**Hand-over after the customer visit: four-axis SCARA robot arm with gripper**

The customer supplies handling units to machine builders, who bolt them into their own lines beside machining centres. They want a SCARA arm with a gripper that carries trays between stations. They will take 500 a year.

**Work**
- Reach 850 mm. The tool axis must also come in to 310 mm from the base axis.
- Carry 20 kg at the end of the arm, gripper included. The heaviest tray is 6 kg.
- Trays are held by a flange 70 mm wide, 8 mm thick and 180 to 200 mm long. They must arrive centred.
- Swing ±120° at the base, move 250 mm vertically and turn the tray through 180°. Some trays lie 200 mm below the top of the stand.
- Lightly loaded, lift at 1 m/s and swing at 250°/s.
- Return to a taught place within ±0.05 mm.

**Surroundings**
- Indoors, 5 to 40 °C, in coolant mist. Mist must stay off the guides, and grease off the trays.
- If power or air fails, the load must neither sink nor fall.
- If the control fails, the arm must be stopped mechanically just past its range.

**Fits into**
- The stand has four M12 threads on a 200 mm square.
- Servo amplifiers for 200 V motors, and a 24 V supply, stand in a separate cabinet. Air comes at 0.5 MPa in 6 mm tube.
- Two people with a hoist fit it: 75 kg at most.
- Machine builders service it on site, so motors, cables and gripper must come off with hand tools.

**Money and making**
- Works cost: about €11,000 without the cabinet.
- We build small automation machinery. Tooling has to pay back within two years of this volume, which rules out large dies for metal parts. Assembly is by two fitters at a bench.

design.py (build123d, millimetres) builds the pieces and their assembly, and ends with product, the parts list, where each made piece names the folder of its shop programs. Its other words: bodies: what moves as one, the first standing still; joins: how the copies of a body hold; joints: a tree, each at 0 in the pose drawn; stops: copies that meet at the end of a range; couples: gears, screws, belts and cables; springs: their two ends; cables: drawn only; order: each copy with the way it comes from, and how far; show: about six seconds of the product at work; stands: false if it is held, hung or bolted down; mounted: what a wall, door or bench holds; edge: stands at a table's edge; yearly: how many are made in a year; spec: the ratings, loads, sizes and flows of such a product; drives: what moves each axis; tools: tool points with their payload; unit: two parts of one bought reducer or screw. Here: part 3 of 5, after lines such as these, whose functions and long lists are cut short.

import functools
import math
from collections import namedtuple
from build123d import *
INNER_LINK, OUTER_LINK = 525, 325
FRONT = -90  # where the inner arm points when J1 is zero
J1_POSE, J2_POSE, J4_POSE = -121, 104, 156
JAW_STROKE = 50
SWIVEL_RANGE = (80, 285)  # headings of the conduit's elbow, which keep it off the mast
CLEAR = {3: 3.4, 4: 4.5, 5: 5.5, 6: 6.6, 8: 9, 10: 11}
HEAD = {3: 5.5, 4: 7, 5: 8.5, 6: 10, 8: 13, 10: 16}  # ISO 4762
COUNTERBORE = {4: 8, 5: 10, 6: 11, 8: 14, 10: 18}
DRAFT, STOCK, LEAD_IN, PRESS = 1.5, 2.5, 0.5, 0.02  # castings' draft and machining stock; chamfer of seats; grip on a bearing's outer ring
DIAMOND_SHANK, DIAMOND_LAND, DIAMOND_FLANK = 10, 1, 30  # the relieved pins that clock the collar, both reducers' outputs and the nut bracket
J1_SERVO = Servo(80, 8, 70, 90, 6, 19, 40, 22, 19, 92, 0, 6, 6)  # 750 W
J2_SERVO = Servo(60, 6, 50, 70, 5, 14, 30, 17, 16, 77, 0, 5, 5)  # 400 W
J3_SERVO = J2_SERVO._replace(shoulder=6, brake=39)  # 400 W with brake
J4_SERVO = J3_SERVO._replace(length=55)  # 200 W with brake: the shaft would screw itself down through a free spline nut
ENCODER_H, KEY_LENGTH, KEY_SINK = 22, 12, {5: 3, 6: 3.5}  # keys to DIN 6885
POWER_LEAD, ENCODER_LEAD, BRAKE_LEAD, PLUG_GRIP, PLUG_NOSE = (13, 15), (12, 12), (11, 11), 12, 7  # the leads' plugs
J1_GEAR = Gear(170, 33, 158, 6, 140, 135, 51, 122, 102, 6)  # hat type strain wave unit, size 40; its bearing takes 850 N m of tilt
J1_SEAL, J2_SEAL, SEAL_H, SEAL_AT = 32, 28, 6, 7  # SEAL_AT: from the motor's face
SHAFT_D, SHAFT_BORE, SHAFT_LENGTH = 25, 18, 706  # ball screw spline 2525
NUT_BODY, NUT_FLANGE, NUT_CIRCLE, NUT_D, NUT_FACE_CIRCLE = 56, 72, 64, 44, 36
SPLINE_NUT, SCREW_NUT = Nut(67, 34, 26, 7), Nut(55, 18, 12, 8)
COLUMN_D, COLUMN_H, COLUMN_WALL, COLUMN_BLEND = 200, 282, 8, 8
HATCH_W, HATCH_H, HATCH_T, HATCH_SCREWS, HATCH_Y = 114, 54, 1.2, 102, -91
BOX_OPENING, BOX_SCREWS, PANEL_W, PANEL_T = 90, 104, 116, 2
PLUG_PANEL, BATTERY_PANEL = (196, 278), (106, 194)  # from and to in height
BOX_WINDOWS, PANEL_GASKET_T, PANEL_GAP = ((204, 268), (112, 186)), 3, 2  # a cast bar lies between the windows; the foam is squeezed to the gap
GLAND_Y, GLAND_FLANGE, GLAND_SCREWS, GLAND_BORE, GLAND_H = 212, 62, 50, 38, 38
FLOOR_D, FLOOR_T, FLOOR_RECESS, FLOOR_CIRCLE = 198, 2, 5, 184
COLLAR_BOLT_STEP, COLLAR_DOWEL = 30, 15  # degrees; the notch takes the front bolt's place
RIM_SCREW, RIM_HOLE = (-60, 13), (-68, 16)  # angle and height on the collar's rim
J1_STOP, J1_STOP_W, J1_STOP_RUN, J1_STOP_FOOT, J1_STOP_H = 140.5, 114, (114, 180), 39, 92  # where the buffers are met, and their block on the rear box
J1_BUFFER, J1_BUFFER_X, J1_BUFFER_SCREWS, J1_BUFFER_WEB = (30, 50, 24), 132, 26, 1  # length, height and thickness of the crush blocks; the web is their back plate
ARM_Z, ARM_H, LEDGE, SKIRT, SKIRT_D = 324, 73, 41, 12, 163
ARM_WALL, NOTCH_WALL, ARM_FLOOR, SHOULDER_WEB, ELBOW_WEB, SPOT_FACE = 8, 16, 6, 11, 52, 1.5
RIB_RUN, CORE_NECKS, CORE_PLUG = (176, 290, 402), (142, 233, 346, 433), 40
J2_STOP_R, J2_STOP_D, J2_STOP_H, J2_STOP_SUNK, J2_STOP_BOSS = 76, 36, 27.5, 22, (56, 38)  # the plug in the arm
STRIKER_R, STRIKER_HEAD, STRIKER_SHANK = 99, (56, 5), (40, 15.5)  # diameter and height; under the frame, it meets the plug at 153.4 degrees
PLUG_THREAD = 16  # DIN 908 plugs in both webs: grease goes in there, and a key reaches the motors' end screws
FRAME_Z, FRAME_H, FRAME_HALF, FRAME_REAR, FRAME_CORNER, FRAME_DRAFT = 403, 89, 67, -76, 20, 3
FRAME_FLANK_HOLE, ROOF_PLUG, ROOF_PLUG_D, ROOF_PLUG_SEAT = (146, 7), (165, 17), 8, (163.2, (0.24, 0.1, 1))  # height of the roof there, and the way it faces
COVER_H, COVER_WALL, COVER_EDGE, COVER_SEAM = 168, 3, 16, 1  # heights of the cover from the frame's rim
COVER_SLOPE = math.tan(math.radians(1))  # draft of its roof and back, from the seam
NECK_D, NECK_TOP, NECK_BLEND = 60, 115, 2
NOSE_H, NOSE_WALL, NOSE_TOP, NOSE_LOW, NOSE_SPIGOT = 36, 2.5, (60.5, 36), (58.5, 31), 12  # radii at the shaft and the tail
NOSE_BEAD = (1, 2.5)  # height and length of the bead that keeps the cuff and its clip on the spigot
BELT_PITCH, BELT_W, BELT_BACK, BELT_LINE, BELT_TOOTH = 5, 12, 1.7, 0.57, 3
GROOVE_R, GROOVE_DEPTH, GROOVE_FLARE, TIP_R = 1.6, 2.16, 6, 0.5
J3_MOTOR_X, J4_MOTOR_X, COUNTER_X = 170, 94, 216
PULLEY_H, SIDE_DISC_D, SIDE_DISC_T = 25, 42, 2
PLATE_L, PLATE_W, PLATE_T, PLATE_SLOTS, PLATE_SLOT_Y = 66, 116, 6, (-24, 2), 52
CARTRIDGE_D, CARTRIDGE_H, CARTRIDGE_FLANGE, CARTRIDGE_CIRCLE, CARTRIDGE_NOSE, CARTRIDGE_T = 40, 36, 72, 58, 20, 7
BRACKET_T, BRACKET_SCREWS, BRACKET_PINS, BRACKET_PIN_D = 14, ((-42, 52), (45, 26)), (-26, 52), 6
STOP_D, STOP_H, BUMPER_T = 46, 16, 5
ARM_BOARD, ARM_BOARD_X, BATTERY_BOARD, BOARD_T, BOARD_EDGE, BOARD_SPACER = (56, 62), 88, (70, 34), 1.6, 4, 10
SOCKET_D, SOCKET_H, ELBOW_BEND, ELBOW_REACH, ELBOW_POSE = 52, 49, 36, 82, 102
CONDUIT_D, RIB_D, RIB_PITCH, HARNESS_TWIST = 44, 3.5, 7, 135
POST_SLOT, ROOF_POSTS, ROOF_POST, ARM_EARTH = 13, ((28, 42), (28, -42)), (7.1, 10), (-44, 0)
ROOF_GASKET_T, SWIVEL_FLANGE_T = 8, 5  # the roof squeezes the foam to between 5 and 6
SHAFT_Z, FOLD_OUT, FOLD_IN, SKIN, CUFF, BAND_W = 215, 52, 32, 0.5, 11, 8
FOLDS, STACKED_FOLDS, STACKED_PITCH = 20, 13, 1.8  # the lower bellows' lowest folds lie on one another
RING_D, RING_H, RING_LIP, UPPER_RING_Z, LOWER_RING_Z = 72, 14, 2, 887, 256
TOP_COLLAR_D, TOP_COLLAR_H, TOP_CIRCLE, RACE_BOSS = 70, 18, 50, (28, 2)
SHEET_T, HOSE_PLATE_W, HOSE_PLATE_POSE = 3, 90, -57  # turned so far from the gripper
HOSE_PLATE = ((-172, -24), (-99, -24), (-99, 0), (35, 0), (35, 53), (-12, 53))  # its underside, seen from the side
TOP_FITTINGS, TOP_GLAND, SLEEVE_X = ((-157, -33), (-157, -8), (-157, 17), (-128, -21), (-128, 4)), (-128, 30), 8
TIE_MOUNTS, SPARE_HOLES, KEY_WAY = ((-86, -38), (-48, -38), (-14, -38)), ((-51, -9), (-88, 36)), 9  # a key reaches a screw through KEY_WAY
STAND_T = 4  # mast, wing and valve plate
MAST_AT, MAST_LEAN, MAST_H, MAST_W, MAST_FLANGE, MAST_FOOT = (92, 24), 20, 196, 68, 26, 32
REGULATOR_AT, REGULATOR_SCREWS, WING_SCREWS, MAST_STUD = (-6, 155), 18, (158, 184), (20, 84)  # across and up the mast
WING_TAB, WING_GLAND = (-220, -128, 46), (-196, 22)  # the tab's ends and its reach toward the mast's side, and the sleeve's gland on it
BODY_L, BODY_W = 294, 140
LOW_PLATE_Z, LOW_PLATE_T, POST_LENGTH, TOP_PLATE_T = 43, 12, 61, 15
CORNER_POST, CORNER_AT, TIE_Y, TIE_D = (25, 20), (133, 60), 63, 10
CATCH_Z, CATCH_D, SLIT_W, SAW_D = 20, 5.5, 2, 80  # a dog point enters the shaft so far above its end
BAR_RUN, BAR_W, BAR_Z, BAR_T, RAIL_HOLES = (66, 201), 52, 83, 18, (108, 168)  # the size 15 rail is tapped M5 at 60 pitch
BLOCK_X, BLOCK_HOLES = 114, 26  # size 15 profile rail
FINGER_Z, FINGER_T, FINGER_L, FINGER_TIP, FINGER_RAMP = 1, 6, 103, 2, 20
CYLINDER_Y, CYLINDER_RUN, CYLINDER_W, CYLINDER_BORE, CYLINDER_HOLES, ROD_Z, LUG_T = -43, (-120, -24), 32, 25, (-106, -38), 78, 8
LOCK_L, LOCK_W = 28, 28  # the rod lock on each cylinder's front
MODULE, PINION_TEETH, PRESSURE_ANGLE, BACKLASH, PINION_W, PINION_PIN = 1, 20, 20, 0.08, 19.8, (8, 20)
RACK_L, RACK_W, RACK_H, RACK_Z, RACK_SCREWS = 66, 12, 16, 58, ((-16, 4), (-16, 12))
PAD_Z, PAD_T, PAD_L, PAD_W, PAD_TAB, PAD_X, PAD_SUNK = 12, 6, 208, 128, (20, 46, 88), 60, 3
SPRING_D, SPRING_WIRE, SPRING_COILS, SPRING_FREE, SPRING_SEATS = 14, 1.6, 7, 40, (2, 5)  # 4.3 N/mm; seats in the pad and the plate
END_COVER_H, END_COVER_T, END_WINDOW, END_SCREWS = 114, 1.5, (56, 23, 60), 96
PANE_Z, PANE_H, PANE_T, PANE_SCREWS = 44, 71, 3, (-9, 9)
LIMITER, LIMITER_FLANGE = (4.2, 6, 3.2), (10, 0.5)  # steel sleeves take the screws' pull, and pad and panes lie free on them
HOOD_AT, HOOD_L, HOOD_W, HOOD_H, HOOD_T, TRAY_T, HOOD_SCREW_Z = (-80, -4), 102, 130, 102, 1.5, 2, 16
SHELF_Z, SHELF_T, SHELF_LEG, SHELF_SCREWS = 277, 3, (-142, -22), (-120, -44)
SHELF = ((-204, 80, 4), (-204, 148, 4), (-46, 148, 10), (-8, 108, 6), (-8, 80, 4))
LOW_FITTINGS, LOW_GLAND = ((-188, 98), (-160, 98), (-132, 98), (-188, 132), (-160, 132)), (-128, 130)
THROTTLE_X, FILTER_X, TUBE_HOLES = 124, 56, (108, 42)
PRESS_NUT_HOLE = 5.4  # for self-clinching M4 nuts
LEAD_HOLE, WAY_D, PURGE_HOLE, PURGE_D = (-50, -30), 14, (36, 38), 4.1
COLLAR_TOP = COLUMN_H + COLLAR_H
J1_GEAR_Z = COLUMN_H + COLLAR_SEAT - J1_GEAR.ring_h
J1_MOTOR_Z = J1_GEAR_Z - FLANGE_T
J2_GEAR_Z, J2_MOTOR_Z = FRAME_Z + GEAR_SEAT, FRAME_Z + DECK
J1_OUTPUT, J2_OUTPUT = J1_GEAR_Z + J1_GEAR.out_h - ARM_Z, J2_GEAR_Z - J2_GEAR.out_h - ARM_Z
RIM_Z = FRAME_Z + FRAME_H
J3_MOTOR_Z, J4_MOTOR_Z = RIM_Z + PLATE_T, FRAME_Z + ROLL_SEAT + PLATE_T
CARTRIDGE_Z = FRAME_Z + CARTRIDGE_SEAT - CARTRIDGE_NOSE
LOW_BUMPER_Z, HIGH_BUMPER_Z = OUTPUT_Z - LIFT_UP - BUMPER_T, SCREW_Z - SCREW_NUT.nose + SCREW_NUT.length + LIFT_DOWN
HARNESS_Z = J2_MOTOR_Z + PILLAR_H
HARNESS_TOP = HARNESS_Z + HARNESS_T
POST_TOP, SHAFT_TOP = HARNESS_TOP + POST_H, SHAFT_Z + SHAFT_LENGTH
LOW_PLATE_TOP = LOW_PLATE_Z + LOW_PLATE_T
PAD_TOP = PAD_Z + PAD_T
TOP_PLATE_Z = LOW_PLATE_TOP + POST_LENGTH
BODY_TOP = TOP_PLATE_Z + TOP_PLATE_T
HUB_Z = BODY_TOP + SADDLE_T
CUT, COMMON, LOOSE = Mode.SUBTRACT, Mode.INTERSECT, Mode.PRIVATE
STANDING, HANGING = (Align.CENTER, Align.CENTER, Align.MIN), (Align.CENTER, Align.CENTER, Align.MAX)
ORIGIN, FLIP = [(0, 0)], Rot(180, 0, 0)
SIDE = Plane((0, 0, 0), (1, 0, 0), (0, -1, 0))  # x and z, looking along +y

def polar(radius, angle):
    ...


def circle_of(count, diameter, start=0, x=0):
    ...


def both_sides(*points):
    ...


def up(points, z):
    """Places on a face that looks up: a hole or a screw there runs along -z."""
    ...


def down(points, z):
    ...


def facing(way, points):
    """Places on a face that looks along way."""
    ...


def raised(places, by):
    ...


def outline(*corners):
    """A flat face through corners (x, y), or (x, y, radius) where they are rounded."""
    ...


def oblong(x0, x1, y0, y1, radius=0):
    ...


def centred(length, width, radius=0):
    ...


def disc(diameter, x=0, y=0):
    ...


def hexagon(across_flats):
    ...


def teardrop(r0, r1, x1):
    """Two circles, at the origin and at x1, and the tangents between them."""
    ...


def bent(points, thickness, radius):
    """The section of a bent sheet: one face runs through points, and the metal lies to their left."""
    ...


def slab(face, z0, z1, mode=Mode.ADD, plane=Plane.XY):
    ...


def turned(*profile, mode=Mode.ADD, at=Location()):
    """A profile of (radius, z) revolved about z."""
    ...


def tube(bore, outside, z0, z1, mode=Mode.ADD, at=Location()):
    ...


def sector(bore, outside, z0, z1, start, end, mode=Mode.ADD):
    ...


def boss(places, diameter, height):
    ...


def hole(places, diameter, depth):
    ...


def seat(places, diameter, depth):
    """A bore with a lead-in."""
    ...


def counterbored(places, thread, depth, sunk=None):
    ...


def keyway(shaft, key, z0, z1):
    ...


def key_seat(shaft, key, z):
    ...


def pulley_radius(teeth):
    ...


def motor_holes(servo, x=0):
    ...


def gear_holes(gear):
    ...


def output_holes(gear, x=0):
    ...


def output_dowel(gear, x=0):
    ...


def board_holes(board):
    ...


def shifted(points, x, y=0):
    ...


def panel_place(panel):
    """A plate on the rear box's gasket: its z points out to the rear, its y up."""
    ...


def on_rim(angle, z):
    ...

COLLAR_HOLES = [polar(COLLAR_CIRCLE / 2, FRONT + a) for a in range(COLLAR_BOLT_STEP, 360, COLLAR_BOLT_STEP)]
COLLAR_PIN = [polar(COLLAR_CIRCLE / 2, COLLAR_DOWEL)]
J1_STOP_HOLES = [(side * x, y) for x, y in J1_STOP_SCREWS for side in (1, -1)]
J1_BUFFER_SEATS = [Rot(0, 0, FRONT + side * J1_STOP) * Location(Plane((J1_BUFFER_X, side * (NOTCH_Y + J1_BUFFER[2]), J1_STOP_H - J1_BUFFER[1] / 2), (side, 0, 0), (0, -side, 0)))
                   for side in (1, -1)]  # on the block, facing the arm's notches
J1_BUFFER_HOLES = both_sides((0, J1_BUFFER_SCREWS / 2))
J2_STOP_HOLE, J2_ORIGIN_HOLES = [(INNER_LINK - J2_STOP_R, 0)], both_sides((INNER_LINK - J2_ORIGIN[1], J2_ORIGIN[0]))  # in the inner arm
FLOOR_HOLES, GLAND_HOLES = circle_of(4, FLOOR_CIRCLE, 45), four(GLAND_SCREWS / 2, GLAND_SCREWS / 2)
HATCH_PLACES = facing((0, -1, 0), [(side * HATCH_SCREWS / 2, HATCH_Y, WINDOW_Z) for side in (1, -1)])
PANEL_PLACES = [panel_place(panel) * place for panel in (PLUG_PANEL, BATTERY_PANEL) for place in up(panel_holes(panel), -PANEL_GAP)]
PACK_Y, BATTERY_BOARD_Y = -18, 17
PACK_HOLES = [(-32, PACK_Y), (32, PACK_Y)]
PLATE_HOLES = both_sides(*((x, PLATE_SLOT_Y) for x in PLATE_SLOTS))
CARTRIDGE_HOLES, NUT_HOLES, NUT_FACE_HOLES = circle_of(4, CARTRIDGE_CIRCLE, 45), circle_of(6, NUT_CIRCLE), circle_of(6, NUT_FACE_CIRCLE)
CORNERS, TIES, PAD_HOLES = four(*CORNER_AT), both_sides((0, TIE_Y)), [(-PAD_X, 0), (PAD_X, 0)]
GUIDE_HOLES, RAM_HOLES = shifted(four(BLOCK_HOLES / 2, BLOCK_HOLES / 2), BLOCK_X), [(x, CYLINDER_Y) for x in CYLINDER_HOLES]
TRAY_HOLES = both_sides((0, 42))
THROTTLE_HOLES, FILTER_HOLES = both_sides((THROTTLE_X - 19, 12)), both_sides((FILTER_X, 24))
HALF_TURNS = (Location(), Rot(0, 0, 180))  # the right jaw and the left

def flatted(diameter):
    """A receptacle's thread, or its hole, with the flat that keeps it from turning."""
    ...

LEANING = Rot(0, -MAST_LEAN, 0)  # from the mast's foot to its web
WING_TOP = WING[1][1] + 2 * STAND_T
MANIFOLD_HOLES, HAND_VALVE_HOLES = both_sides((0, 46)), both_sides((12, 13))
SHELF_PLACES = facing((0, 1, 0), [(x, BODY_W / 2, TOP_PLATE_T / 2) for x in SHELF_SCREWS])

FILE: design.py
def make_pad():
    """The clear plate that two springs press on the load, to hold it down on the fingers."""
    top, root, reach = PAD_TAB
    half = ((PAD_L / 2, PAD_W / 2, 8), (root, PAD_W / 2, 6), (top, reach, 6), (-top, reach, 6), (-root, PAD_W / 2, 6), (-PAD_L / 2, PAD_W / 2, 8))
    with BuildPart() as pad:
        slab(outline(*half, *((-x, -y, r) for x, y, r in half)), 0, PAD_T)
        counterbored(down(TIES, 0), LIMITER[1], PAD_T, PAD_SUNK)
        hole(up(PAD_HOLES, PAD_T), SPRING_D + 1, SPRING_SEATS[0])
    return pad.part


END_HEIGHTS = (LOW_PLATE_T / 2, TOP_PLATE_Z + TOP_PLATE_T / 2 - LOW_PLATE_Z)


def make_end_cover():
    """Drawn lying: x across the gripper, y up from its lower edge."""
    width, low, high = END_WINDOW
    with BuildPart() as cover:
        slab(oblong(-BODY_W / 2 - PANE_T, BODY_W / 2 + PANE_T, 0, END_COVER_H, 3), 0, END_COVER_T)
        slab(oblong(-width / 2, width / 2, low, high, 2), 0, END_COVER_T, CUT)
        hole(up([(side * END_SCREWS / 2, y) for side in (1, -1) for y in END_HEIGHTS], END_COVER_T), CLEAR[4], END_COVER_T)
        hole(up([(-HOOD_AT[1], BODY_TOP + HOOD_SCREW_Z - LOW_PLATE_Z)], END_COVER_T), KEY_WAY, END_COVER_T)  # for the hood's screw
    return cover.part


PANE_HOLES = [(side * CORNER_AT[0], LOW_PLATE_TOP + POST_LENGTH / 2 + dz - PANE_Z) for side in (1, -1) for dz in PANE_SCREWS]


def make_pane():
    with BuildPart() as pane:
        slab(oblong(1 - BODY_L / 2, BODY_L / 2 - 1, 0, PANE_H, 2), 0, PANE_T)
        hole(up(PANE_HOLES, PANE_T), CLEAR[LIMITER[1]], PANE_T)
    return pane.part


def hood_places(inset):
    return [p for way, reach in (((-1, 0, 0), HOOD_L / 2), ((0, -1, 0), HOOD_W / 2)) for p in facing(way, [Vector(way) * (reach - inset) + Vector(0, 0, HOOD_SCREW_Z)])]


HOOD_INLET, INLET_D = (30, 58), 16  # x and z of the cable's hole in the tray's rear wall


def inlet_place(y):
    return facing((0, 1, 0), [(HOOD_INLET[0], y, HOOD_INLET[1])])[0]


def make_hood():
    """Top, front and sides. No cable passes it, and it slides off the tray to the front."""
    t, x, y, relief = HOOD_T, HOOD_L / 2, HOOD_W / 2, 2 * HOOD_T + 0.25
    with BuildPart() as hood:
        slab(bent(((x, 0), (x, HOOD_H), (-x, HOOD_H), (-x, 0)), t, t), -y, y - relief, plane=SIDE)
        slab(bent(((0, HOOD_H), (-y, HOOD_H), (-y, 0)), t, t), relief - x, x - relief, plane=Plane.YZ)
        hole(hood_places(0), CLEAR[4], t)
    return hood.part


def make_tray():
    """Carries the terminals. Its tall rear wall takes the cable, and closes the hood."""
    t, x, y, relief, rim, top = TRAY_T, HOOD_L / 2 - HOOD_T, HOOD_W / 2 - HOOD_T, 2 * TRAY_T + 0.25, HOOD_SCREW_Z + 8, HOOD_H - HOOD_T - 0.5
    with BuildPart() as tray:
        slab(bent(((-x, rim), (-x, 0), (x, 0), (x, rim)), t, t), relief - y, y - relief, plane=SIDE)
        slab(bent(((-y, rim), (-y, 0), (y, 0), (y, rim)), t, t), relief - x, x - relief, plane=Plane.YZ)
        slab(oblong(0.5 - x, x - 0.5, relief + t, top, 2), -y, t - y, plane=SIDE)
        hole([inlet_place(y)], INLET_D, t)
        hole(hood_places(HOOD_T), PRESS_NUT_HOLE, TRAY_T)
        hole(up(TRAY_HOLES, TRAY_T), CLEAR[4], TRAY_T)
        hole(up([(LEAD_HOLE[0] - HOOD_AT[0], LEAD_HOLE[1] - HOOD_AT[1])], TRAY_T), WAY_D, TRAY_T)
    return tray.part


def make_shelf():
    """Holds the bulkhead fittings behind the gripper; z = 0 lies at the top plate's underside."""
    t, y, top = SHELF_T, BODY_W / 2, SHELF_Z - TOP_PLATE_Z
    with BuildPart() as shelf:
        slab(bent(((SHELF[0][1] + 2, top), (y, top), (y, 0)), t, t), *SHELF_LEG, plane=Plane.YZ)
        slab(outline(*SHELF), top - t, top)
        hole(raised(SHELF_PLACES, t), CLEAR[5], t)
        hole(up(LOW_FITTINGS, top), 12.5, t)
        hole(up([LOW_GLAND], top), 16.5, t)
        hole(facing((0, 1, 0), [(HOOD_AT[0] + HOOD_INLET[0], y + t, TOP_PLATE_T + HOOD_INLET[1])]), INLET_D, t)
    return shelf.part


# ================================================================ standard parts
@functools.cache
def screw(size):
    """A screw by its standard's name; the shank points to -z."""
    kind, numbers = size.split(" M")
    d, length = map(int, numbers.split("x"))
    r, tip = d / 2, [(0, -length), (d / 2 - 0.1 * d, -length), (d / 2, 0.1 * d - length)]
    head, top, key = {"ISO4762": ([(r, 0), (HEAD[d] / 2, 0), (HEAD[d] / 2, 0.9 * d), (0.45 * HEAD[d], d)], d, 0.8 * d),
                      "ISO7380": ([(r, 0), (0.95 * d, 0), (0.95 * d, 0.1 * d), (0.75 * d, 0.36 * d), (0.42 * d, 0.55 * d)], 0.55 * d, 0.6 * d),
                      "ISO10642": ([(r, -0.62 * d), (1.12 * d, 0)], 0, 0.6 * d)}[kind]
    with BuildPart() as part:
        turned(*tip, *head, (0, top))
        slab(hexagon(key), top - 0.4 * d, top, CUT)
    return part.part


@functools.cache
def ring(bore, outside, height):
    with BuildPart() as part:
        tube(bore, outside, 0, height)
    return part.part


@functools.cache
def nut(thread, across_flats, height):
    with BuildPart() as part:
        slab(hexagon(across_flats) - disc(thread), 0, height)
    return part.part


@functools.cache
def o_ring(bore, cord=2):
    with BuildPart() as part:
        Torus((bore + cord) / 2, cord / 2)
    return part.part


@functools.cache
def key(width):
    """Lies along z, with its underside on x = 0."""
    with BuildPart() as part:
        slab(centred(width, KEY_LENGTH, width / 2), 0, width, plane=Plane.YZ)
    return part.part


def inner_race(bearing):
    return ring(bearing.bore, bearing.ring, bearing.width)


def outer_race(bearing):
    return ring(bearing.ring + 0.6, bearing.outer, bearing.width)


@functools.cache
def pillar(thread, across_flats, height, stud):
    """A hexagon spacer, male below and female above."""
    with BuildPart() as part:
        slab(hexagon(across_flats), 0, height)
        slab(disc(thread), -stud, 0)
        hole(up(ORIGIN, height), thread, 2 * thread)
    return part.part


def make_j1_buffer():
    """A honeycomb block that folds at a steady force, and is replaced after a crash. Its screws lie deeper than it is crushed."""
    half, foot = J1_BUFFER[0] / 2 - 1, J1_STOP_FOOT - J1_STOP_H + J1_BUFFER[1] / 2
    with BuildPart() as block:
        slab(centred(*J1_BUFFER[:2], 1), 0, J1_BUFFER[2])  # the cells run along z; they, the back plate and the face skin are drawn as one
        slab(oblong(-half, half, foot, 0), 0, J1_BUFFER_WEB)  # the back plate stands on the stop's foot
        hole(up(J1_BUFFER_HOLES, J1_BUFFER[2]), CLEAR[4], J1_BUFFER[2])
        hole(up(J1_BUFFER_HOLES, J1_BUFFER[2]), COUNTERBORE[4], J1_BUFFER[2] - J1_BUFFER_WEB)
    return block.part


@functools.cache
def make_limiter():
    """z = 0 is the end that the screw draws against the metal."""
    bore, outside, length = LIMITER
    with BuildPart() as sleeve:
        tube(bore, outside, 0, length)
        tube(bore, LIMITER_FLANGE[0], length, length + LIMITER_FLANGE[1])
    return sleeve.part


def make_core_plug():
    r = CORE_PLUG / 2 + PRESS
    with BuildPart() as plug:
        turned((r - 1.2, 0), (r, 0), (r, 8, 2), (0, 8), (0, 6.8), (r - 1.2, 6.8, 0.8))
    return plug.part


def diamond_pin(diameter, length):
    """The round shank is pressed in. The head bears only on two lands, at +y and -y, and leaves the distance along x free."""
    shank, r, land = (diameter + PRESS) / 2, diameter / 2 - 0.01, DIAMOND_LAND / 2
    waist = land + r * math.tan(math.radians(DIAMOND_FLANK))
    with BuildPart() as pin:
        turned((0, 0), (shank - LEAD_IN, 0), (shank, LEAD_IN), (shank, DIAMOND_SHANK), (r, DIAMOND_SHANK), (r, length - LEAD_IN), (r - LEAD_IN, length), (0, length))
        for side in (1, -1):
            slab(outline((side * land, r), (side * waist, 0), (side * land, -r), (side * diameter, -r), (side * diameter, r)), DIAMOND_SHANK, length, CUT)
    return pin.part


def make_catch_screw():
    """z = 0 is its top."""
    with BuildPart() as catch:
        turned((0, 0), (4, 0), (4, -12), (CATCH_D / 2 - 0.02, -12), (CATCH_D / 2 - 0.02, -16), (0, -16))
        slab(hexagon(4), -4, 0, CUT)
    return catch.part


def make_pinion_pin():
    """z = 0 is its shoulder."""
    r, length = PINION_PIN[0] / 2 - 0.02, PINION_PIN[1]
    with BuildPart() as pin:
        turned((0, -11), (2.4, -11), (3, -10.4), (3, 0), (r, 0), (r, length), (6.5, length), (6.5, length + 5), (6, length + 5.5), (0, length + 5.5))
        slab(hexagon(4), length + 2.5, length + 5.5, CUT)
    return pin.part


def make_tie_mount():
    """With the head of its tie."""
    with BuildPart() as mount:
        slab(centred(12, 12, 1.5), 0, 4)
        slab(oblong(-2, 2, -5.5, -4), 4, 13)
        slab(oblong(-3, 3, -6.5, -1.5, 1), 13, 19)
    return mount.part


def make_roof_plug():
    with BuildPart() as plug:
        turned((0, 1.5), (6.5, 1.5, 1), (6.5, 0), (ROOF_PLUG_D / 2 - 0.1, 0), (ROOF_PLUG_D / 2 - 0.6, -3.2), (ROOF_PLUG_D / 2 + 1, -3.2), (ROOF_PLUG_D / 2 - 1, -5), (0, -5))
    return plug.part


@functools.cache
def bulkhead(thread, across_flats, outside, inside, bore):
    """A fitting or a socket that goes through a panel at z = 0, and takes a lock nut behind it."""
    with BuildPart() as part:
        slab(hexagon(across_flats), 0, 5)
        slab(disc(across_flats - 3), 5, outside)
        slab(disc(thread), 6 - inside, 0)
        slab(disc(thread - 2), -inside, 0)
        hole(up(ORIGIN, outside), bore, outside + inside)
    return part.part


UNION, RECEPTACLE, CABLE_GLAND, SLEEVE_GLAND = (12, 14, 13, 18, 6.2), (28, 34, 24, 16, 22), (16, 19, 22, 14, 10.5), (25, 33, 14, 16, 19)
ELBOW_UNION_H, SENSOR_SOCKET, SENSOR_PLUG = 30, (16, 19, 13, 14, 12), (6, 42)  # the plug's ends, over the shelf


def receptacle(*rings):
    """With its insert and key, a contact in the middle, and rings of contacts (count, diameter) round it."""
    _, _, outside, inside, bore = RECEPTACLE
    with BuildPart() as socket:
        add(bulkhead(*RECEPTACLE))
        slab(disc(RECEPTACLE[0] + 2) - flatted(RECEPTACLE[0]), -inside, 0, CUT)
        slab(disc(bore), -inside, 10)
        slab(oblong(-1, 1, bore / 2 - 1.2, bore / 2 + 1), 10, outside)
        boss(up(sum((circle_of(*ring) for ring in rings), ORIGIN), 10), 1.6, 8)
    return socket.part


def make_sensor_socket():
    thread, _, outside, inside, bore = SENSOR_SOCKET
    with BuildPart() as socket:
        add(bulkhead(*SENSOR_SOCKET))
        slab(disc(bore), -inside, 5)
        slab(oblong(-1, 1, bore / 2 - 1, bore / 2 + 1), 5, outside)
        boss(up(circle_of(8, 7), 5), 1, 6)
    return socket.part


def make_sensor_plug():
    """Drawn where its coupling ring is screwed onto the socket."""
    (low, top), r, floor = SENSOR_PLUG, SENSOR_SOCKET[0] / 2, SENSOR_SOCKET[2]
    with BuildPart() as plug:
        turned((r, low), (10, low), (10, low + 11), (9, low + 11), (9, top - 8), (7, top), (0, top), (0, floor), (r, floor))
    return plug.part


def make_grease_plug():
    with BuildPart() as plug:
        turned((0, -12), (7, -12), (PLUG_THREAD / 2, -11), (PLUG_THREAD / 2, 0), (10.5, 0), (10.5, 3), (0, 3))
        slab(hexagon(8), -4, 3, CUT)
    return plug.part


def make_press_nut():
    """z = 0 is the end of its shank, flush with the sheet."""
    with BuildPart() as press_nut:
        tube(4, PRESS_NUT_HOLE + 0.04, -TRAY_T, 0)
        tube(4, 8, -TRAY_T - 3, -TRAY_T)
    return press_nut.part


def make_elbow_union():
    with BuildPart() as union:
        add(bulkhead(*UNION))
        slab(disc(12), UNION[2] - 1, ELBOW_UNION_H)
        slab(Pos(0, ELBOW_UNION_H) * disc(13), -7, 15, plane=Plane.YZ)
        hole(up(ORIGIN, ELBOW_UNION_H + 2), 6, ELBOW_UNION_H)
        hole(facing((1, 0, 0), [(15, 0, ELBOW_UNION_H)]), UNION[4], 19)
    return union.part


# ================================================================ servo motors: z = 0 is the flange's face, the shaft points to +z
def servo_section(servo):
    with BuildSketch() as sketch:
        Rectangle(servo.flange, servo.flange)
        Rectangle(*[servo.circle - HEAD[servo.screw] - 1] * 2, rotation=45, mode=COMMON)
    return sketch.sketch


def power_outlet(servo):
    """The mouth of a socket; its z points out."""
    return Pos(servo.flange / 2 + 7, 0, 7 - servo.length) * FLIP


def brake_outlet(servo):
    return Pos(-servo.flange / 2 - 6, 0, -servo.length - 20) * FLIP


def encoder_outlet(servo):
    return Pos(-8, -servo.flange / 2 - 4, -servo.length - servo.brake - ENCODER_H / 2) * Rot(0, -90, 0)


def plug_nose(size, play=0):
    """The cut corner is its key."""
    x, y = (side / 2 - 2 + play for side in size)
    return outline((-x, -y), (x, -y), (x, y - 2), (x - 2, y), (-x, y))


@functools.cache
def lead_plug(size):
    """z = 0 bears on the socket's mouth; a barb on a tongue of its nose latches it."""
    y = 2 - size[1] / 2
    with BuildPart() as plug:
        slab(plug_nose(size) - plug_nose(size, -0.8), -PLUG_NOSE, 0)
        for x in (-2, 2):
            slab(oblong(x - 0.25, x + 0.25, y, y + 1), -PLUG_NOSE, 0, CUT)
        slab(outline((y, -PLUG_NOSE), (y, 2 - PLUG_NOSE), (y - 0.5, 2 - PLUG_NOSE)), -1.5, 1.5, plane=Plane.YZ)
        slab(centred(*size, 1.5), 0, PLUG_GRIP)
    return plug.part


def socket(mouth, size):
    slab(plug_nose(size, 0.1), -PLUG_NOSE - 0.5, 0, CUT, Plane(mouth))
    slab(oblong(-2, 2, -size[1], 0), -PLUG_NOSE - 0.5, 2.1 - PLUG_NOSE, CUT, Plane(mouth))


@functools.cache
def servo_case(servo):
    with BuildPart() as case:
        slab(centred(servo.flange, servo.flange, 4), -servo.flange_t, 0)
        slab(disc(servo.pilot - 0.02), 0, 3)
        slab(servo_section(servo), -servo.length, 0)
        slab(oblong(servo.flange / 2, servo.flange / 2 + 14, -8, 8, 2), 7 - servo.length, 23 - servo.length)
        hole(up(motor_holes(servo), 0), CLEAR[servo.screw], servo.flange_t)
        hole(up(ORIGIN, -12), servo.flange - 9, servo.length - 22)
        hole(up(ORIGIN, 3), servo.shoulder_d + 0.1, 16)
        hole(down(ORIGIN, -servo.length), 12.1, 11)
        socket(power_outlet(servo), POWER_LEAD)
    return case.part


@functools.cache
def servo_winding(servo):
    bore, outside = servo.flange / 4 + 0.5, servo.flange / 2 - 4.5
    with BuildPart() as winding:
        turned((bore + 2, -13), (outside - 2, -13), (outside - 2, -20), (outside, -20), (outside, 18 - servo.length), (outside - 2, 18 - servo.length),
               (outside - 2, 11 - servo.length), (bore + 2, 11 - servo.length), (bore + 2, 18 - servo.length), (bore, 18 - servo.length), (bore, -20), (bore + 2, -20))
    return winding.part


@functools.cache
def servo_rotor(servo):
    tail, lead = -servo.length - servo.brake, 0.8 if servo.shoulder > SEAL_AT + SEAL_H else 0.1  # a seal's journal has a long lead-in
    with BuildPart() as rotor:
        turned((0, tail - 12), (servo.flange / 4, tail - 12), (servo.flange / 4, tail - 10.5), (6, tail - 10.5), (6, 10.1 - servo.length), (9, 10.1 - servo.length),
               (9, 18 - servo.length), (servo.flange / 4, 18 - servo.length), (servo.flange / 4, -20), (servo.shoulder_d / 2 + 2, -20), (servo.shoulder_d / 2 + 2, -12.1),
               (servo.shoulder_d / 2, -12.1), (servo.shoulder_d / 2, servo.shoulder - 3 * lead), (servo.shoulder_d / 2 - lead, servo.shoulder),
               (servo.shaft / 2 - 0.01, servo.shoulder), (servo.shaft / 2 - 0.01, servo.reach - LEAD_IN), (servo.shaft / 2 - LEAD_IN, servo.reach), (0, servo.reach))
        if servo.brake:
            slab(disc(44), -servo.length - 10, -servo.length - 6)
        key_seat(servo.shaft, servo.key, servo.reach - KEY_LENGTH / 2 - 1)
        hole(up(ORIGIN, servo.reach), servo.end_screw, 14)
    return rotor.part


@functools.cache
def servo_encoder(servo):
    tail, r = -servo.length - servo.brake, servo.flange / 2 - 3
    with BuildPart() as encoder:
        turned((7, tail), (r, tail), (r, tail - ENCODER_H, 3), (0, tail - ENCODER_H), (0, tail - 15), (r - 6, tail - 15), (r - 6, tail - 7), (7, tail - 7))
        slab(oblong(-8, 8, -r - 13, 3 - r, 1), tail - 17, tail - 5)
        socket(encoder_outlet(servo), ENCODER_LEAD)
    return encoder.part


@functools.cache
def servo_brake(servo):
    with BuildPart() as brake:
        slab(servo_section(servo), -servo.length - servo.brake, -servo.length)
        slab(oblong(-servo.flange / 2 - 12, -servo.flange / 2, -6, 6, 2), -servo.length - 20, -servo.length - 6)
        hole(up(ORIGIN, -servo.length), 14, servo.brake)
        hole(up(ORIGIN, -servo.length - 5.8), 46, 4.4)
        socket(brake_outlet(servo), BRAKE_LEAD)
    return brake.part


# ================================================================ strain wave reducers: z = 0 is the mounting face, the output points to +z
SEAL_GROOVE, WAVE_WEB = 1.6, 3


def race_groove(radius, z, depth=3):
    return (radius, z - depth), (radius + depth, z), (radius, z + depth)


def ring_bores(gear):
    """Of the O-rings on the mounting face and on the output."""
    return gear.recess + 4, gear.cup + 4


@functools.cache
def flexspline(gear):
    """The hat, with the outer ring of the crossed roller bearing on its brim."""
    cup, race, r, c, o = gear.cup / 2, gear.out_d / 2 + 0.08, gear.outer / 2 - 0.02, LEAD_IN, ring_bores(gear)[0]
    with BuildPart() as spline:
        turned((gear.recess / 2, 0), (r - c, 0), (r, c), (r, gear.ring_h - c), (r - c, gear.ring_h), (race, gear.ring_h), *race_groove(race, gear.ring_h / 2 + 2.5)[::-1],
               (race, 4), (cup, 4), (cup, gear.out_h - 2), (cup - 1, gear.out_h - 2), (cup - 1, 3), (gear.recess / 2, 3))
        tube(o - 0.8, o + 4.8, 0, SEAL_GROOVE, CUT)
        hole(up(gear_holes(gear), gear.ring_h), CLEAR[gear.screw], gear.ring_h)
    return spline.part


@functools.cache
def circular_spline(gear):
    """The output, with the bearing's inner ring."""
    teeth, race, c, o = gear.cup / 2 + 0.1, gear.out_d / 2 - 0.02, LEAD_IN, ring_bores(gear)[1]
    with BuildPart() as spline:
        turned((teeth + 2, 5), (race, 5), *race_groove(race, gear.ring_h / 2 + 2.5), (race, gear.out_h - c), (race - c, gear.out_h), (teeth, gear.out_h),
               (teeth, gear.ring_h + 1), (teeth + 2, gear.ring_h + 1))
        tube(o - 0.8, o + 4.8, gear.out_h - SEAL_GROOVE, gear.out_h, CUT)
        hole(up(output_holes(gear), gear.out_h), gear.screw, 2.5 * gear.screw)
        seat(up(output_dowel(gear), gear.out_h), gear.dowel + 0.02, gear.dowel + 3)
    return spline.part


@functools.cache
def wave_generator(gear, servo, face):
    """Drawn where it sits on its motor's shaft, whose end it stops on; face is the reducer's, from the motor's."""
    low, web, hub, bore = servo.shoulder + 0.5, servo.reach + WAVE_WEB, servo.shaft - 1, servo.shaft / 2
    start, top, rim = face + gear.ring_h + 1, face + gear.out_h - 2, gear.cup / 2 - 1.1
    with BuildPart() as wave:
        turned((bore + 1, low), (hub, low), (hub, start + 2), (rim - 8, start + 2), (rim - 8, start), (rim, start), (rim, top - 1), (rim - 1, top), (rim - 8, top), (rim - 8, top - 2),
               (hub - 3.5, top - 2), (hub - 3.5, web), (CLEAR[servo.end_screw] / 2, web), (CLEAR[servo.end_screw] / 2, servo.reach), (bore, servo.reach), (bore, low + 1))
        keyway(servo.shaft, servo.key, low, servo.reach)
    return wave.part


@functools.cache
def lip_seal(servo, outside):
    r = servo.shoulder_d / 2
    with BuildPart() as seal:
        turned((outside / 2, 0), (outside / 2, SEAL_H), (outside / 2 - 1.5, SEAL_H), (outside / 2 - 1.5, 1.5), (r + 1.5, 1.5), (r + 1.5, 5), (r, 5), (r, 3.5), (r + 0.5, 0))
    return seal.part


# ================================================================ ball screw spline
SPLINE_TRACKS = circle_of(3, SHAFT_D, 60)


def make_shaft():
    """With its three spline grooves; the helical groove and the balls are left out"""
    with BuildPart() as shaft:
        turned((SHAFT_BORE / 2, 0), (SHAFT_D / 2 - LEAD_IN, 0), (SHAFT_D / 2, LEAD_IN), (SHAFT_D / 2, SHAFT_LENGTH - LEAD_IN), (SHAFT_D / 2 - LEAD_IN, SHAFT_LENGTH), (SHAFT_BORE / 2, SHAFT_LENGTH))
        hole(down(SPLINE_TRACKS, 0), 3.2, HIGH_BUMPER_Z - SHAFT_Z - 30)
        hole(facing((0, 1, 0), [(0, SHAFT_D / 2, CATCH_Z)]), CATCH_D, SHAFT_D / 2)
    return shaft.part


@functools.cache
def nut_ring(kind):
    """The flanged outer ring of a nut's bearing; z = 0 is the flange's underside."""
    race = NUT_D / 2 + 0.08
    with BuildPart() as outer:
        turned((race, -kind.ring), *race_groove(race, -kind.ring / 2, 2), (race, kind.flange_t), (NUT_FLANGE / 2, kind.flange_t), (NUT_FLANGE / 2, 0),
               (NUT_BODY / 2 - 0.01, 0), (NUT_BODY / 2 - 0.01, -kind.ring))
        hole(up(NUT_HOLES, kind.flange_t), CLEAR[4], kind.flange_t)
    return outer.part


@functools.cache
def rotary_nut(kind):
    race, bore, top = NUT_D / 2 - 0.02, SHAFT_D / 2 + 0.05, kind.length - kind.nose
    with BuildPart() as inner:
        turned((bore, -kind.nose), (race, -kind.nose), *race_groove(race, -kind.ring / 2, 2), (race, kind.flange_t + 2), (19, kind.flange_t + 2), (19, top), (bore, top))
        hole(down(NUT_FACE_HOLES, -kind.nose), 5, 11)
        if kind == SPLINE_NUT:
            boss(up(SPLINE_TRACKS, 4 - kind.nose), 3.1, kind.length - 8)
    return inner.part


@functools.cache
def belt(teeth, span, width=BELT_W):
    """From the large pulley at the origin to the small one at -span; its teeth are drawn on the free runs."""
    small, large = map(pulley_radius, teeth)
    angle = math.degrees(math.acos((large - small) / span))
    run = math.sqrt(span ** 2 - (large - small) ** 2)
    first, last = (math.sqrt(2 * r * GROOVE_DEPTH) + BELT_TOOTH for r in (large, small))
    with BuildPart() as band:
        slab(teardrop(large + BELT_BACK, small + BELT_BACK, -span) - teardrop(large, small, -span), 0, width)
        spots = [Vector(polar(large - 0.5, 180 - angle)) + Vector(polar(first + k * BELT_PITCH, 270 - angle)) for k in range(int((run - first - last) / BELT_PITCH) + 1)]
        boss(up(both_sides(*((spot.X, spot.Y) for spot in spots)), 0), BELT_TOOTH, width)
    return band.part


# ================================================================ bellows and conduit
NECK_Z, SPIGOT_Z = RIM_Z + NECK_TOP, FRAME_Z - NOSE_H - NOSE_SPIGOT
UPPER_RUN, LOWER_RUN = (NECK_Z - CUFF, UPPER_RING_Z + CUFF + 1), (LOWER_RING_Z + RING_H - CUFF - 1, SPIGOT_Z + CUFF)


def make_upper_bellows():
    length = UPPER_RUN[1] - UPPER_RUN[0]
    start, end = CUFF + 1, length - CUFF - 3
    folds = [((FOLD_IN - 1, FOLD_OUT - 2)[k % 2], start + (end - start) * k / (2 * FOLDS)) for k in range(1, 2 * FOLDS)]
    inside = [(NECK_D / 2, 0), (NECK_D / 2, start), *folds, (RING_D / 2, end), (RING_D / 2, length)]
    with BuildPart() as bellows:
        revolve(SIDE * bent(inside[::-1], SKIN, 0), Axis.Z)
    return bellows.part


def make_lower_bellows():
    """Its V folds close to two skins each. The upper cuff goes over the spigot's bead."""
    length, t, ring, neck = LOWER_RUN[1] - LOWER_RUN[0], SKIN, RING_D / 2, NECK_D / 2 + 0.1
    start, end, bead = CUFF + 2, length - CUFF - 1, neck + NOSE_BEAD[0]
    pitch = (end - start - STACKED_FOLDS * STACKED_PITCH) / (FOLDS - STACKED_FOLDS)
    roots = [start + min(k, STACKED_FOLDS) * STACKED_PITCH + max(k - STACKED_FOLDS, 0) * pitch for k in range(FOLDS + 1)]
    folds = [((low + high) / 2, high) for low, high in zip(roots, roots[1:])]
    inside = [point for crest, root in folds for point in ((FOLD_OUT - 2 * t, crest), (FOLD_IN, root - t), (FOLD_IN, root + t))]
    outside = [point for crest, root in folds for point in ((FOLD_OUT, crest - t), (FOLD_OUT, crest + t), (FOLD_IN + 2 * t, root))]
    cuff = [(bead, end + NOSE_BEAD[1] + 1), (neck, end + NOSE_BEAD[1] + 1.5), (neck, length)]
    with BuildPart() as bellows:
        turned((ring + t, 0), (ring + t, start), *outside[:-1], (bead + t, end), *((r + t, z) for r, z in cuff),
               *cuff[::-1], (bead, end - t), *inside[-3::-1], (ring, start + t), (ring, 0))
    return bellows.part


@functools.cache
def band_clamp(seat_d):
    bore = seat_d + 2 * SKIN - 0.3
    with BuildPart() as band:
        tube(bore, bore + 1.6, 0, BAND_W)
        slab(Pos(bore / 2 + 3.8, BAND_W / 2) * disc(7), -8, 8, plane=SIDE)
    return band.part


SWIVEL_DOG = 20  # half the angle of the dog that ends the elbow's swing


@functools.cache
def conduit_socket(height, swivel):
    with BuildPart() as socket:
        slab(centred(GLAND_FLANGE, GLAND_FLANGE, 6), 0, SWIVEL_FLANGE_T if swivel else 4)
        slab(disc(SOCKET_D), 4, height)
        hole(up(ORIGIN, height), GLAND_BORE, height)
        hole(up(ORIGIN, height), CONDUIT_D + 0.2, 20)
        hole(down(GLAND_HOLES, 0), 4 if swivel else CLEAR[4], SWIVEL_FLANGE_T)
        if swivel:
            tube(CONDUIT_D, CONDUIT_D + 3.2, height - 14.1, height - 9.9, CUT)
            sector(GLAND_BORE - 2, CONDUIT_D + 0.2, height - 26, height - 20, SWIVEL_RANGE[0] - SWIVEL_DOG, SWIVEL_RANGE[1] + SWIVEL_DOG, CUT)
    return socket.part


@functools.cache
def grommet(diameter, wall, lip):
    """z = 0 lies on the wall's outer face."""
    r = diameter / 2
    with BuildPart() as part:
        turned((r - 1.5, -wall - 2), (r, -wall - 2), (r + lip, -wall - 0.2), (r, -wall - 0.2), (r, 0), (r + 2.5, 0), (r + 2.5, 2, 1), (r - 1.5, 2))
    return part.part


def make_conduit_elbow():
    """Turns in its socket, whose top is at z = 0, and points along +x."""
    section = disc(SOCKET_D - 2) - disc(GLAND_BORE)
    with BuildPart() as elbow:
        tube(GLAND_BORE, CONDUIT_D, -19.8, 0.5)
        tube(GLAND_BORE, CONDUIT_D + 3, -14, -10)
        sector(GLAND_BORE, CONDUIT_D, -25.8, -19.8, -SWIVEL_DOG, SWIVEL_DOG)
        revolve(Pos(0, 0, 0.5) * section, Axis((ELBOW_BEND, 0, 0.5), (0, 1, 0)), 90)
        mouth = Location(Plane.YZ.offset(ELBOW_BEND)) * Pos(0, ELBOW_BEND + 0.5)
        tube(GLAND_BORE, SOCKET_D - 2, 0, 14, at=mouth)
        tube(CONDUIT_D + 0.2, SOCKET_D, 14, ELBOW_REACH - ELBOW_BEND, at=mouth)
        for z in range(16, ELBOW_REACH - ELBOW_BEND - 2, 5):
            tube(SOCKET_D - 3, SOCKET_D + 1, z, z + 2, CUT, mouth)
    return elbow.part


# ================================================================ air and electric units
REGULATOR_AXIS, GAUGE_Z = 38, 10

def make_regulator():
    """x = 0 bears on the mast; the knob points down."""
    with BuildPart() as regulator:
        slab(oblong(0, 16, -20, 20, 2), -12, 12)
        slab(Pos(REGULATOR_AXIS, 0) * centred(50, 50, 9), -20, 24)
        turned((0, 30), (17, 30, 3), (19, 24), (19, 0), (29, -20), (29, -30), (27.5, -31), (29, -32), (29, -42, 2), (22, -50), (22, -54), (24.5, -54), (24.5, -64),
               (21, -66), (19.5, -112, 4), (0, -112), at=Pos(REGULATOR_AXIS, 0))
        hole(up(circle_of(8, 46, 0, REGULATOR_AXIS), -72), 8, 42)
        slab(Pos(REGULATOR_AXIS, -2) * hexagon(17), -36, -25, plane=SIDE)
        hole(facing((0, 1, 0), [(REGULATOR_AXIS, 36, -2)]), 6.2, 12)
        hole(facing((0, -1, 0), [(REGULATOR_AXIS, -25, GAUGE_Z)]), 10, 10)
        hole(facing((0, -1, 0), [(REGULATOR_AXIS, -25, -10)]), 6.2, 12)
        hole(facing((-1, 0, 0), [(0, side * REGULATOR_SCREWS / 2, 0) for side in (1, -1)]), 5, 10)
    return regulator.part


def make_gauge():
    with BuildPart() as gauge:
        turned((0, -8), (5, -8), (5, 0), (8, 0), (8, 30), (6, 30), (6, 38), (24, 40, 3), (25, 56), (27, 56), (27, 68, 2), (23, 68), (23, 66), (0, 66))
        slab(hexagon(17), 20, 29)
    return gauge.part


VALVE_ROWS = (-30, -10, 10, 30)


def make_manifold():
    with BuildPart() as manifold:
        slab(centred(56, 104, 4), 0, 6)
        slab(centred(70, 80, 2), 0, 24)
        for y in (-20, 20):
            slab(Pos(0, y) * centred(68, 37, 1), 24, 50)
        for y in VALVE_ROWS:
            slab(Pos(-39, y) * centred(16, 9, 1), 32, 44)
        hole(up(MANIFOLD_HOLES, 6), CLEAR[4], 6)
        hole(facing((1, 0, 0), [(35, y, 15) for y in VALVE_ROWS]), 6.2, 12)
    return manifold.part


def make_hand_valve():
    with BuildPart() as valve:
        slab(oblong(0, 19, -20, 20, 3), 0, 6)
        slab(outline((6, -22, 2), (6, 22, 2), (-42, 22, 32), (-42, -22, 3)), 0, 32)
        fillet(valve.faces().sort_by(Axis.Z)[-1].edges(), 1.5)
        hole(up(HAND_VALVE_HOLES, 6), CLEAR[4], 6)
    return valve.part


def make_air_elbow():
    with BuildPart() as elbow:
        slab(oblong(-14, 6, -6, 6, 3), 0, 6)
        slab(Pos(0, 8) * disc(14), -48, -8, plane=Plane.YZ)
        slab(Pos(-24, 8) * disc(12), -9, 0, plane=SIDE)
        hole(up(ORIGIN, 6), CLEAR[4], 6)
    return elbow.part


THROTTLE_PORTS, THROTTLE_OUTLETS = [(x, z) for z in (26, 58) for x in (-7, 7)], (1, 1, -1, -1)


def make_throttles():
    with BuildPart() as block:
        slab(oblong(-25, 14, -18, 18, 3), 0, 6)
        slab(centred(28, 20, 2), 6, 70)
        for (x, z), side in zip(THROTTLE_PORTS, THROTTLE_OUTLETS):
            slab(Pos(x, z) * hexagon(11), -20, 20, plane=SIDE)
            for way, tube_d in ((side, 4), (-side, 6)):
                hole(facing((0, way, 0), [(x, way * 20, z)]), tube_d + 0.2, 12)
        for z in (26, 58):
            for x0, x1, d in ((-30, 30, 9), (-36, -30, 13), (30, 36, 13)):
                slab(Pos(0, z + 6) * disc(d), x0, x1, plane=Plane.YZ)
        boss(up([(-7, 0), (7, 0)], 70), 10, 12)
        hole(up(shifted(THROTTLE_HOLES, -THROTTLE_X), 6), CLEAR[4], 6)
    return block.part


FILTER_Z = 62


def make_filter():
    with BuildPart() as unit:
        slab(centred(20, 60, 3), 0, 6)
        slab(centred(16, 20, 2), 6, FILTER_Z)
        turned((0, -28), (7, -28), (7, -22), (18, -22, 4), (18, 0), (15, 2), (15, 24, 4), (7, 24), (7, 30), (0, 30), at=Pos(0, 0, FILTER_Z) * Rot(0, 90, 0))
        hole(up(shifted(FILTER_HOLES, -FILTER_X), 6), CLEAR[4], 6)
        for side in (1, -1):
            hole(facing((0, side, 0), [(-10, side * 18, FILTER_Z)]), 6.2, 12)
    return unit.part


PURGE_H = 22


def make_purge_throttle():
    with BuildPart() as fitting:
        slab(disc(5), -5, 0)
        slab(hexagon(10), 0, 6)
        slab(disc(11), 6, PURGE_H)
        slab(Pos(0, 9) * disc(5), 0, 13, plane=Plane.YZ)
        hole(up(ORIGIN, PURGE_H), 6.2, 10)
        hole(up(ORIGIN, PURGE_H), 2, PURGE_H + 5)
    return fitting.part


def make_terminals():
    with BuildPart() as strip:
        slab(centred(24, 96, 2), 0, 4)
        slab(centred(24, 72, 1), 4, 22)
        hole(up([(x, 8 * k) for x in (-6, 6) for k in range(-4, 5)], 22), 4.5, 4)
        hole(up(TRAY_HOLES, 4), CLEAR[4], 4)
    return strip.part


def make_battery():
    with BuildPart() as pack:
        slab(centred(76, 30, 2), 0, 15)
        for k in range(-2, 3):
            slab(Pos(14.8 * k, 17) * disc(14.5), -12.5, 12.5, plane=SIDE)
        hole(down(shifted(PACK_HOLES, 0, -PACK_Y), 0), 3, 5.5)
    return pack.part


# ================================================================ guides and cylinders, for the right jaw; z = 0 is the bottom plate's top
RAIL_TOP, PISTON_X = BAR_Z - LOW_PLATE_TOP, CYLINDER_RUN[1] - 20
OPEN_PORT, SHUT_PORT = CYLINDER_RUN[0] + 10, CYLINDER_RUN[1] - 12  # at the cap's end and the rod's
BYPASS = [(x, CYLINDER_Y - 9) for x in (OPEN_PORT, CYLINDER_RUN[1] + LOCK_L / 2)]


def rail_section(play=0):
    half = ((7.5, 0), (7.5, 2), (5.5, 4.5), (7.5, 7), (7.5, 15))
    points = [(y + play, RAIL_TOP - 15 + z - play * (z == 0)) for y, z in half]
    return outline(*points, *((-y, z) for y, z in points[::-1]))


def make_rail():
    with BuildPart() as rail:
        slab(rail_section(), BAR_RUN[0] + 1, BAR_RUN[1] - 1, plane=Plane.YZ)
        hole(up([(x, 0) for x in RAIL_HOLES], RAIL_TOP), 5, 8)
    return rail.part


def make_guide_block():
    with BuildPart() as block:
        slab(Pos(BLOCK_X, 0) * centred(61, 34, 1), 0, 23.7)
        slab(rail_section(0.06), 0, BAR_RUN[1], CUT, Plane.YZ)
        hole(down(GUIDE_HOLES, 0), 4, 6)
    return block.part


ROD_AXIS = Pos(0, CYLINDER_Y, ROD_Z - LOW_PLATE_TOP) * Rot(0, 90, 0)


def make_cylinder():
    with BuildPart() as barrel:
        slab(oblong(*CYLINDER_RUN, CYLINDER_Y - CYLINDER_W / 2, CYLINDER_Y + CYLINDER_W / 2, 1), 0, 40)
        hole([ROD_AXIS * Pos(0, 0, PISTON_X)], CYLINDER_BORE, JAW_STROKE + 10)
        hole([ROD_AXIS], 10.1, -PISTON_X)
        hole(down(RAM_HOLES, 0), 5, 8)
        hole(up([(OPEN_PORT, CYLINDER_Y), (SHUT_PORT, CYLINDER_Y), BYPASS[0]], 40), 4.2, 6)
    return barrel.part


def make_rod_lock():
    """A spring cocks its ring on the rod, which can then be drawn in but not pulled out. The air that opens the jaw frees it first, by the bypass."""
    front = CYLINDER_RUN[1] + LOCK_L
    with BuildPart() as lock:
        slab(oblong(CYLINDER_RUN[1], front, CYLINDER_Y - LOCK_W / 2, CYLINDER_Y + LOCK_W / 2, 1), 6, 40)
        hole([ROD_AXIS * Pos(0, 0, front)], 10.1, LOCK_L)
        hole(up(BYPASS[1:], 40), 4.2, 6)
    return lock.part


def make_piston():
    end, r = BAR_RUN[0] - LUG_T, CYLINDER_BORE / 2 - 0.05
    with BuildPart() as piston:
        turned((0, PISTON_X - 10), (r, PISTON_X - 10), (r, PISTON_X), (5, PISTON_X), (5, end), (0, end), at=ROD_AXIS)
        hole([ROD_AXIS * Pos(0, 0, end)], 5, 11)
    return piston.part


REED_X = (PISTON_X - 8, PISTON_X - JAW_STROKE + 2)


def make_reed_switch():
    with BuildPart() as switch:
        Box(22, 4, 4, align=STANDING)
    return switch.part


# ================================================================ where the links lie; all keep the floor's z
BASE = Location()
ARM1 = Rot(0, 0, FRONT + J1_POSE)
ARM2 = ARM1 * Pos(INNER_LINK, 0) * Rot(0, 0, J2_POSE)
QUILL = ARM2 * Pos(OUTER_LINK, 0)
HAND = QUILL * Rot(0, 0, J4_POSE)
HEAD_PLATE = HAND * Rot(0, 0, HOSE_PLATE_POSE) * Pos(0, 0, SHAFT_TOP)
SWIVEL = ARM2 * Pos(0, 0, HARNESS_TOP + SOCKET_H) * Rot(0, 0, ELBOW_POSE)
INNER_ARM, FRAME, COLLAR = ARM1 * Pos(0, 0, ARM_Z), ARM2 * Pos(0, 0, FRAME_Z), Pos(0, 0, COLUMN_H)
J1_REDUCER, J2_REDUCER = Pos(0, 0, J1_GEAR_Z), ARM2 * Pos(0, 0, J2_GEAR_Z) * FLIP
J1_OUT, J2_OUT = ARM1 * J1_REDUCER, ARM1 * Pos(INNER_LINK, 0, J2_GEAR_Z) * FLIP
J1_MOTOR = Pos(0, 0, J1_MOTOR_Z) * Rot(0, 0, -90)
J2_MOTOR, J3_MOTOR, J4_MOTOR = (ARM2 * Pos(x, 0, z) * Rot(0, 0, 90) * FLIP for x, z in ((0, J2_MOTOR_Z), (J3_MOTOR_X, J3_MOTOR_Z), (J4_MOTOR_X, J4_MOTOR_Z)))
J3_PULLEY, J4_PULLEY = (motor * Pos(0, 0, J3_SERVO.shoulder + PULLEY_H) * FLIP for motor in (J3_MOTOR, J4_MOTOR))
J3_PLATE, J4_PLATE = (ARM2 * Pos(x, 0, z - PLATE_T) for x, z in ((J3_MOTOR_X, J3_MOTOR_Z), (J4_MOTOR_X, J4_MOTOR_Z)))
COUNTER = ARM2 * Pos(COUNTER_X, 0)
STOPS = [HAND * Pos(0, 0, z) for z in (LOW_BUMPER_Z - STOP_H, HIGH_BUMPER_Z + BUMPER_T)]
RINGS = [QUILL * Pos(0, 0, LOWER_RING_Z), QUILL * Pos(0, 0, UPPER_RING_Z + RING_H) * FLIP]
TOP_COLLAR = HEAD_PLATE * Pos(0, 0, -TOP_COLLAR_H)
MAST = ARM2 * Pos(*MAST_AT, POST_TOP)
WING_PLACE = ARM2 * Pos(0, MAST_AT[1] + MAST_W / 2, POST_TOP) * Location(SIDE)
SLEEVE_GLANDS = [HEAD_PLATE * Pos(SLEEVE_X, 0, HOSE_PLATE[-1][1]), ARM2 * Pos(WING_GLAND[0], MAST_AT[1] + MAST_W / 2 - WING_GLAND[1], POST_TOP + WING_TOP)]
REGULATOR = MAST * LEANING * Pos(STAND_T, *REGULATOR_AT)
VALVE_PLATE = ARM2 * Pos(0, 0, POST_TOP)
PLUGS, CELLS = panel_place(PLUG_PANEL), panel_place(BATTERY_PANEL)
BATTERY_PCB, ARM_PCB = CELLS * Pos(0, BATTERY_BOARD_Y, -BOARD_SPACER) * FLIP, ARM2 * Pos(ARM_BOARD_X, 0, HARNESS_Z - BOARD_SPACER) * FLIP
BED, ROOF_PLATE, HUB = (HAND * Pos(0, 0, z) for z in (LOW_PLATE_Z, TOP_PLATE_Z, HUB_Z))
JAWS = [HAND * turn for turn in HALF_TURNS]
HOOD = HAND * Pos(*HOOD_AT, BODY_TOP)
ACROSS = Location(Plane.YZ)
PANES = [jaw * Pos(0, -BODY_W / 2, PANE_Z) * Location(SIDE) for jaw in JAWS]
LOW_STEP = HOSE_PLATE[0][1]
MOTORS = {"J1": (J1_MOTOR, J1_SERVO), "J2": (J2_MOTOR, J2_SERVO), "J3": (J3_MOTOR, J3_SERVO), "J4": (J4_MOTOR, J4_SERVO)}
J1_BUFFERS = [COLLAR * seat for seat in J1_BUFFER_SEATS]
J2_PLUG, STRIKER = INNER_ARM * Pos(*J2_STOP_HOLE[0], ARM_H - J2_STOP_SUNK), FRAME * Pos(STRIKER_R, 0)
# The lands of each diamond pin lie across the line to the dowel or pilot that locates its part
DIAMOND_PINS = [QUILL * Pos(*both_sides(BRACKET_PINS)[1], RIM_Z - DIAMOND_SHANK) * Rot(0, 0, 90), Pos(*COLLAR_PIN[0], COLUMN_H - DIAMOND_SHANK) * Rot(0, 0, COLLAR_DOWEL),
                INNER_ARM * Pos(*output_dowel(J1_GEAR)[0], J1_OUTPUT + 12) * FLIP]
RACKS, FINGERS = [jaw * Pos(0, 0, RACK_Z) for jaw in JAWS], [jaw * Pos(BAR_RUN[1], 0, FINGER_Z) for jaw in JAWS]
PINION = HAND * Pos(0, 0, LOW_PLATE_TOP)
ROOF_PLUG_PLACE = ARM2 * facing(ROOF_PLUG_SEAT[1], [(*ROOF_PLUG, RIM_Z + ROOF_PLUG_SEAT[0])])[0]


def on(frame, places):
    return [frame * place for place in places]


def key_place(frame, servo):
    return frame * Pos(servo.shaft / 2 - KEY_SINK[servo.key], 0, servo.reach - KEY_LENGTH / 2 - 1)


def shaft_end(frame, servo, beyond):
    return frame * Pos(0, 0, servo.reach + beyond)


def lead_places(outlet):
    return [frame * outlet(servo) for frame, servo in MOTORS.values() if servo.brake or outlet is not brake_outlet]


def motor_screws(frame, servo):
    return on(frame, down(motor_holes(servo), -servo.flange_t))


def nut_screws(z, kind):
    return on(QUILL, up(NUT_HOLES, z + kind.flange_t))


PLATE_SEATS = {n: on(plate, up(PLATE_HOLES, PLATE_T)) for n, plate in (("J3", J3_PLATE), ("J4", J4_PLATE))}
CARTRIDGE_SEATS = on(COUNTER, up(CARTRIDGE_HOLES, CARTRIDGE_Z + CARTRIDGE_NOSE + CARTRIDGE_T))
BOARD_SPACERS = [board * place for board, size in ((BATTERY_PCB, BATTERY_BOARD), (ARM_PCB, ARM_BOARD)) for place in down(board_holes(size), 0)]

GREASE_PLUGS = on(INNER_ARM, up(ORIGIN, SHOULDER_WEB) + down([(INNER_LINK, 0)], ELBOW_WEB))
PAD_LIMITERS, PANE_LIMITERS = on(HAND, down(TIES, PAD_TOP)), [pane * place for pane in PANES for place in up(PANE_HOLES, 0)]
LIMITER_H = LIMITER[2] + LIMITER_FLANGE[1]
ROOF_SCREW_Z = RIM_Z + COVER_H - (ROOF_POSTS[0][1] - 4) * COVER_SLOPE

# Each set of screws: its size, the body that it belongs to, and where its heads bear.
# Those of the drives, the stops, the shaft and the gripper's metal go in with medium thread locker, and the reducers' with thread sealant.
# Those of pad, panes and covers go in dry, because thread locker crazes these plastics.
SCREWS = {
    "Floor screw": ("ISO7380 M4x8", "base", down(FLOOR_HOLES, FLOOR_RECESS - FLOOR_T)),
    "Collar screw": ("ISO4762 M8x35", "base", up(COLLAR_HOLES, COLLAR_TOP - 9)),
    "Rim screw": ("ISO7380 M5x6", "base", on(COLLAR, on_rim(*RIM_SCREW))),
    "Hatch screw": ("ISO7380 M4x8", "base", raised(HATCH_PLACES, HATCH_T)),
    "Panel screw": ("ISO7380 M4x10", "base", raised(PANEL_PLACES, PANEL_GAP + PANEL_T)),
    "Gland screw": ("ISO7380 M4x12", "base", up(shifted(GLAND_HOLES, 0, GLAND_Y), COLUMN_H + 4)),
    "J1 stop screw": ("ISO4762 M10x50", "base", up(J1_STOP_HOLES, COLUMN_H + J1_STOP_FOOT - 9)),
    "Buffer screw": ("ISO7380 M4x8", "base", [buffer * place for buffer in J1_BUFFERS for place in up(J1_BUFFER_HOLES, J1_BUFFER_WEB)]),
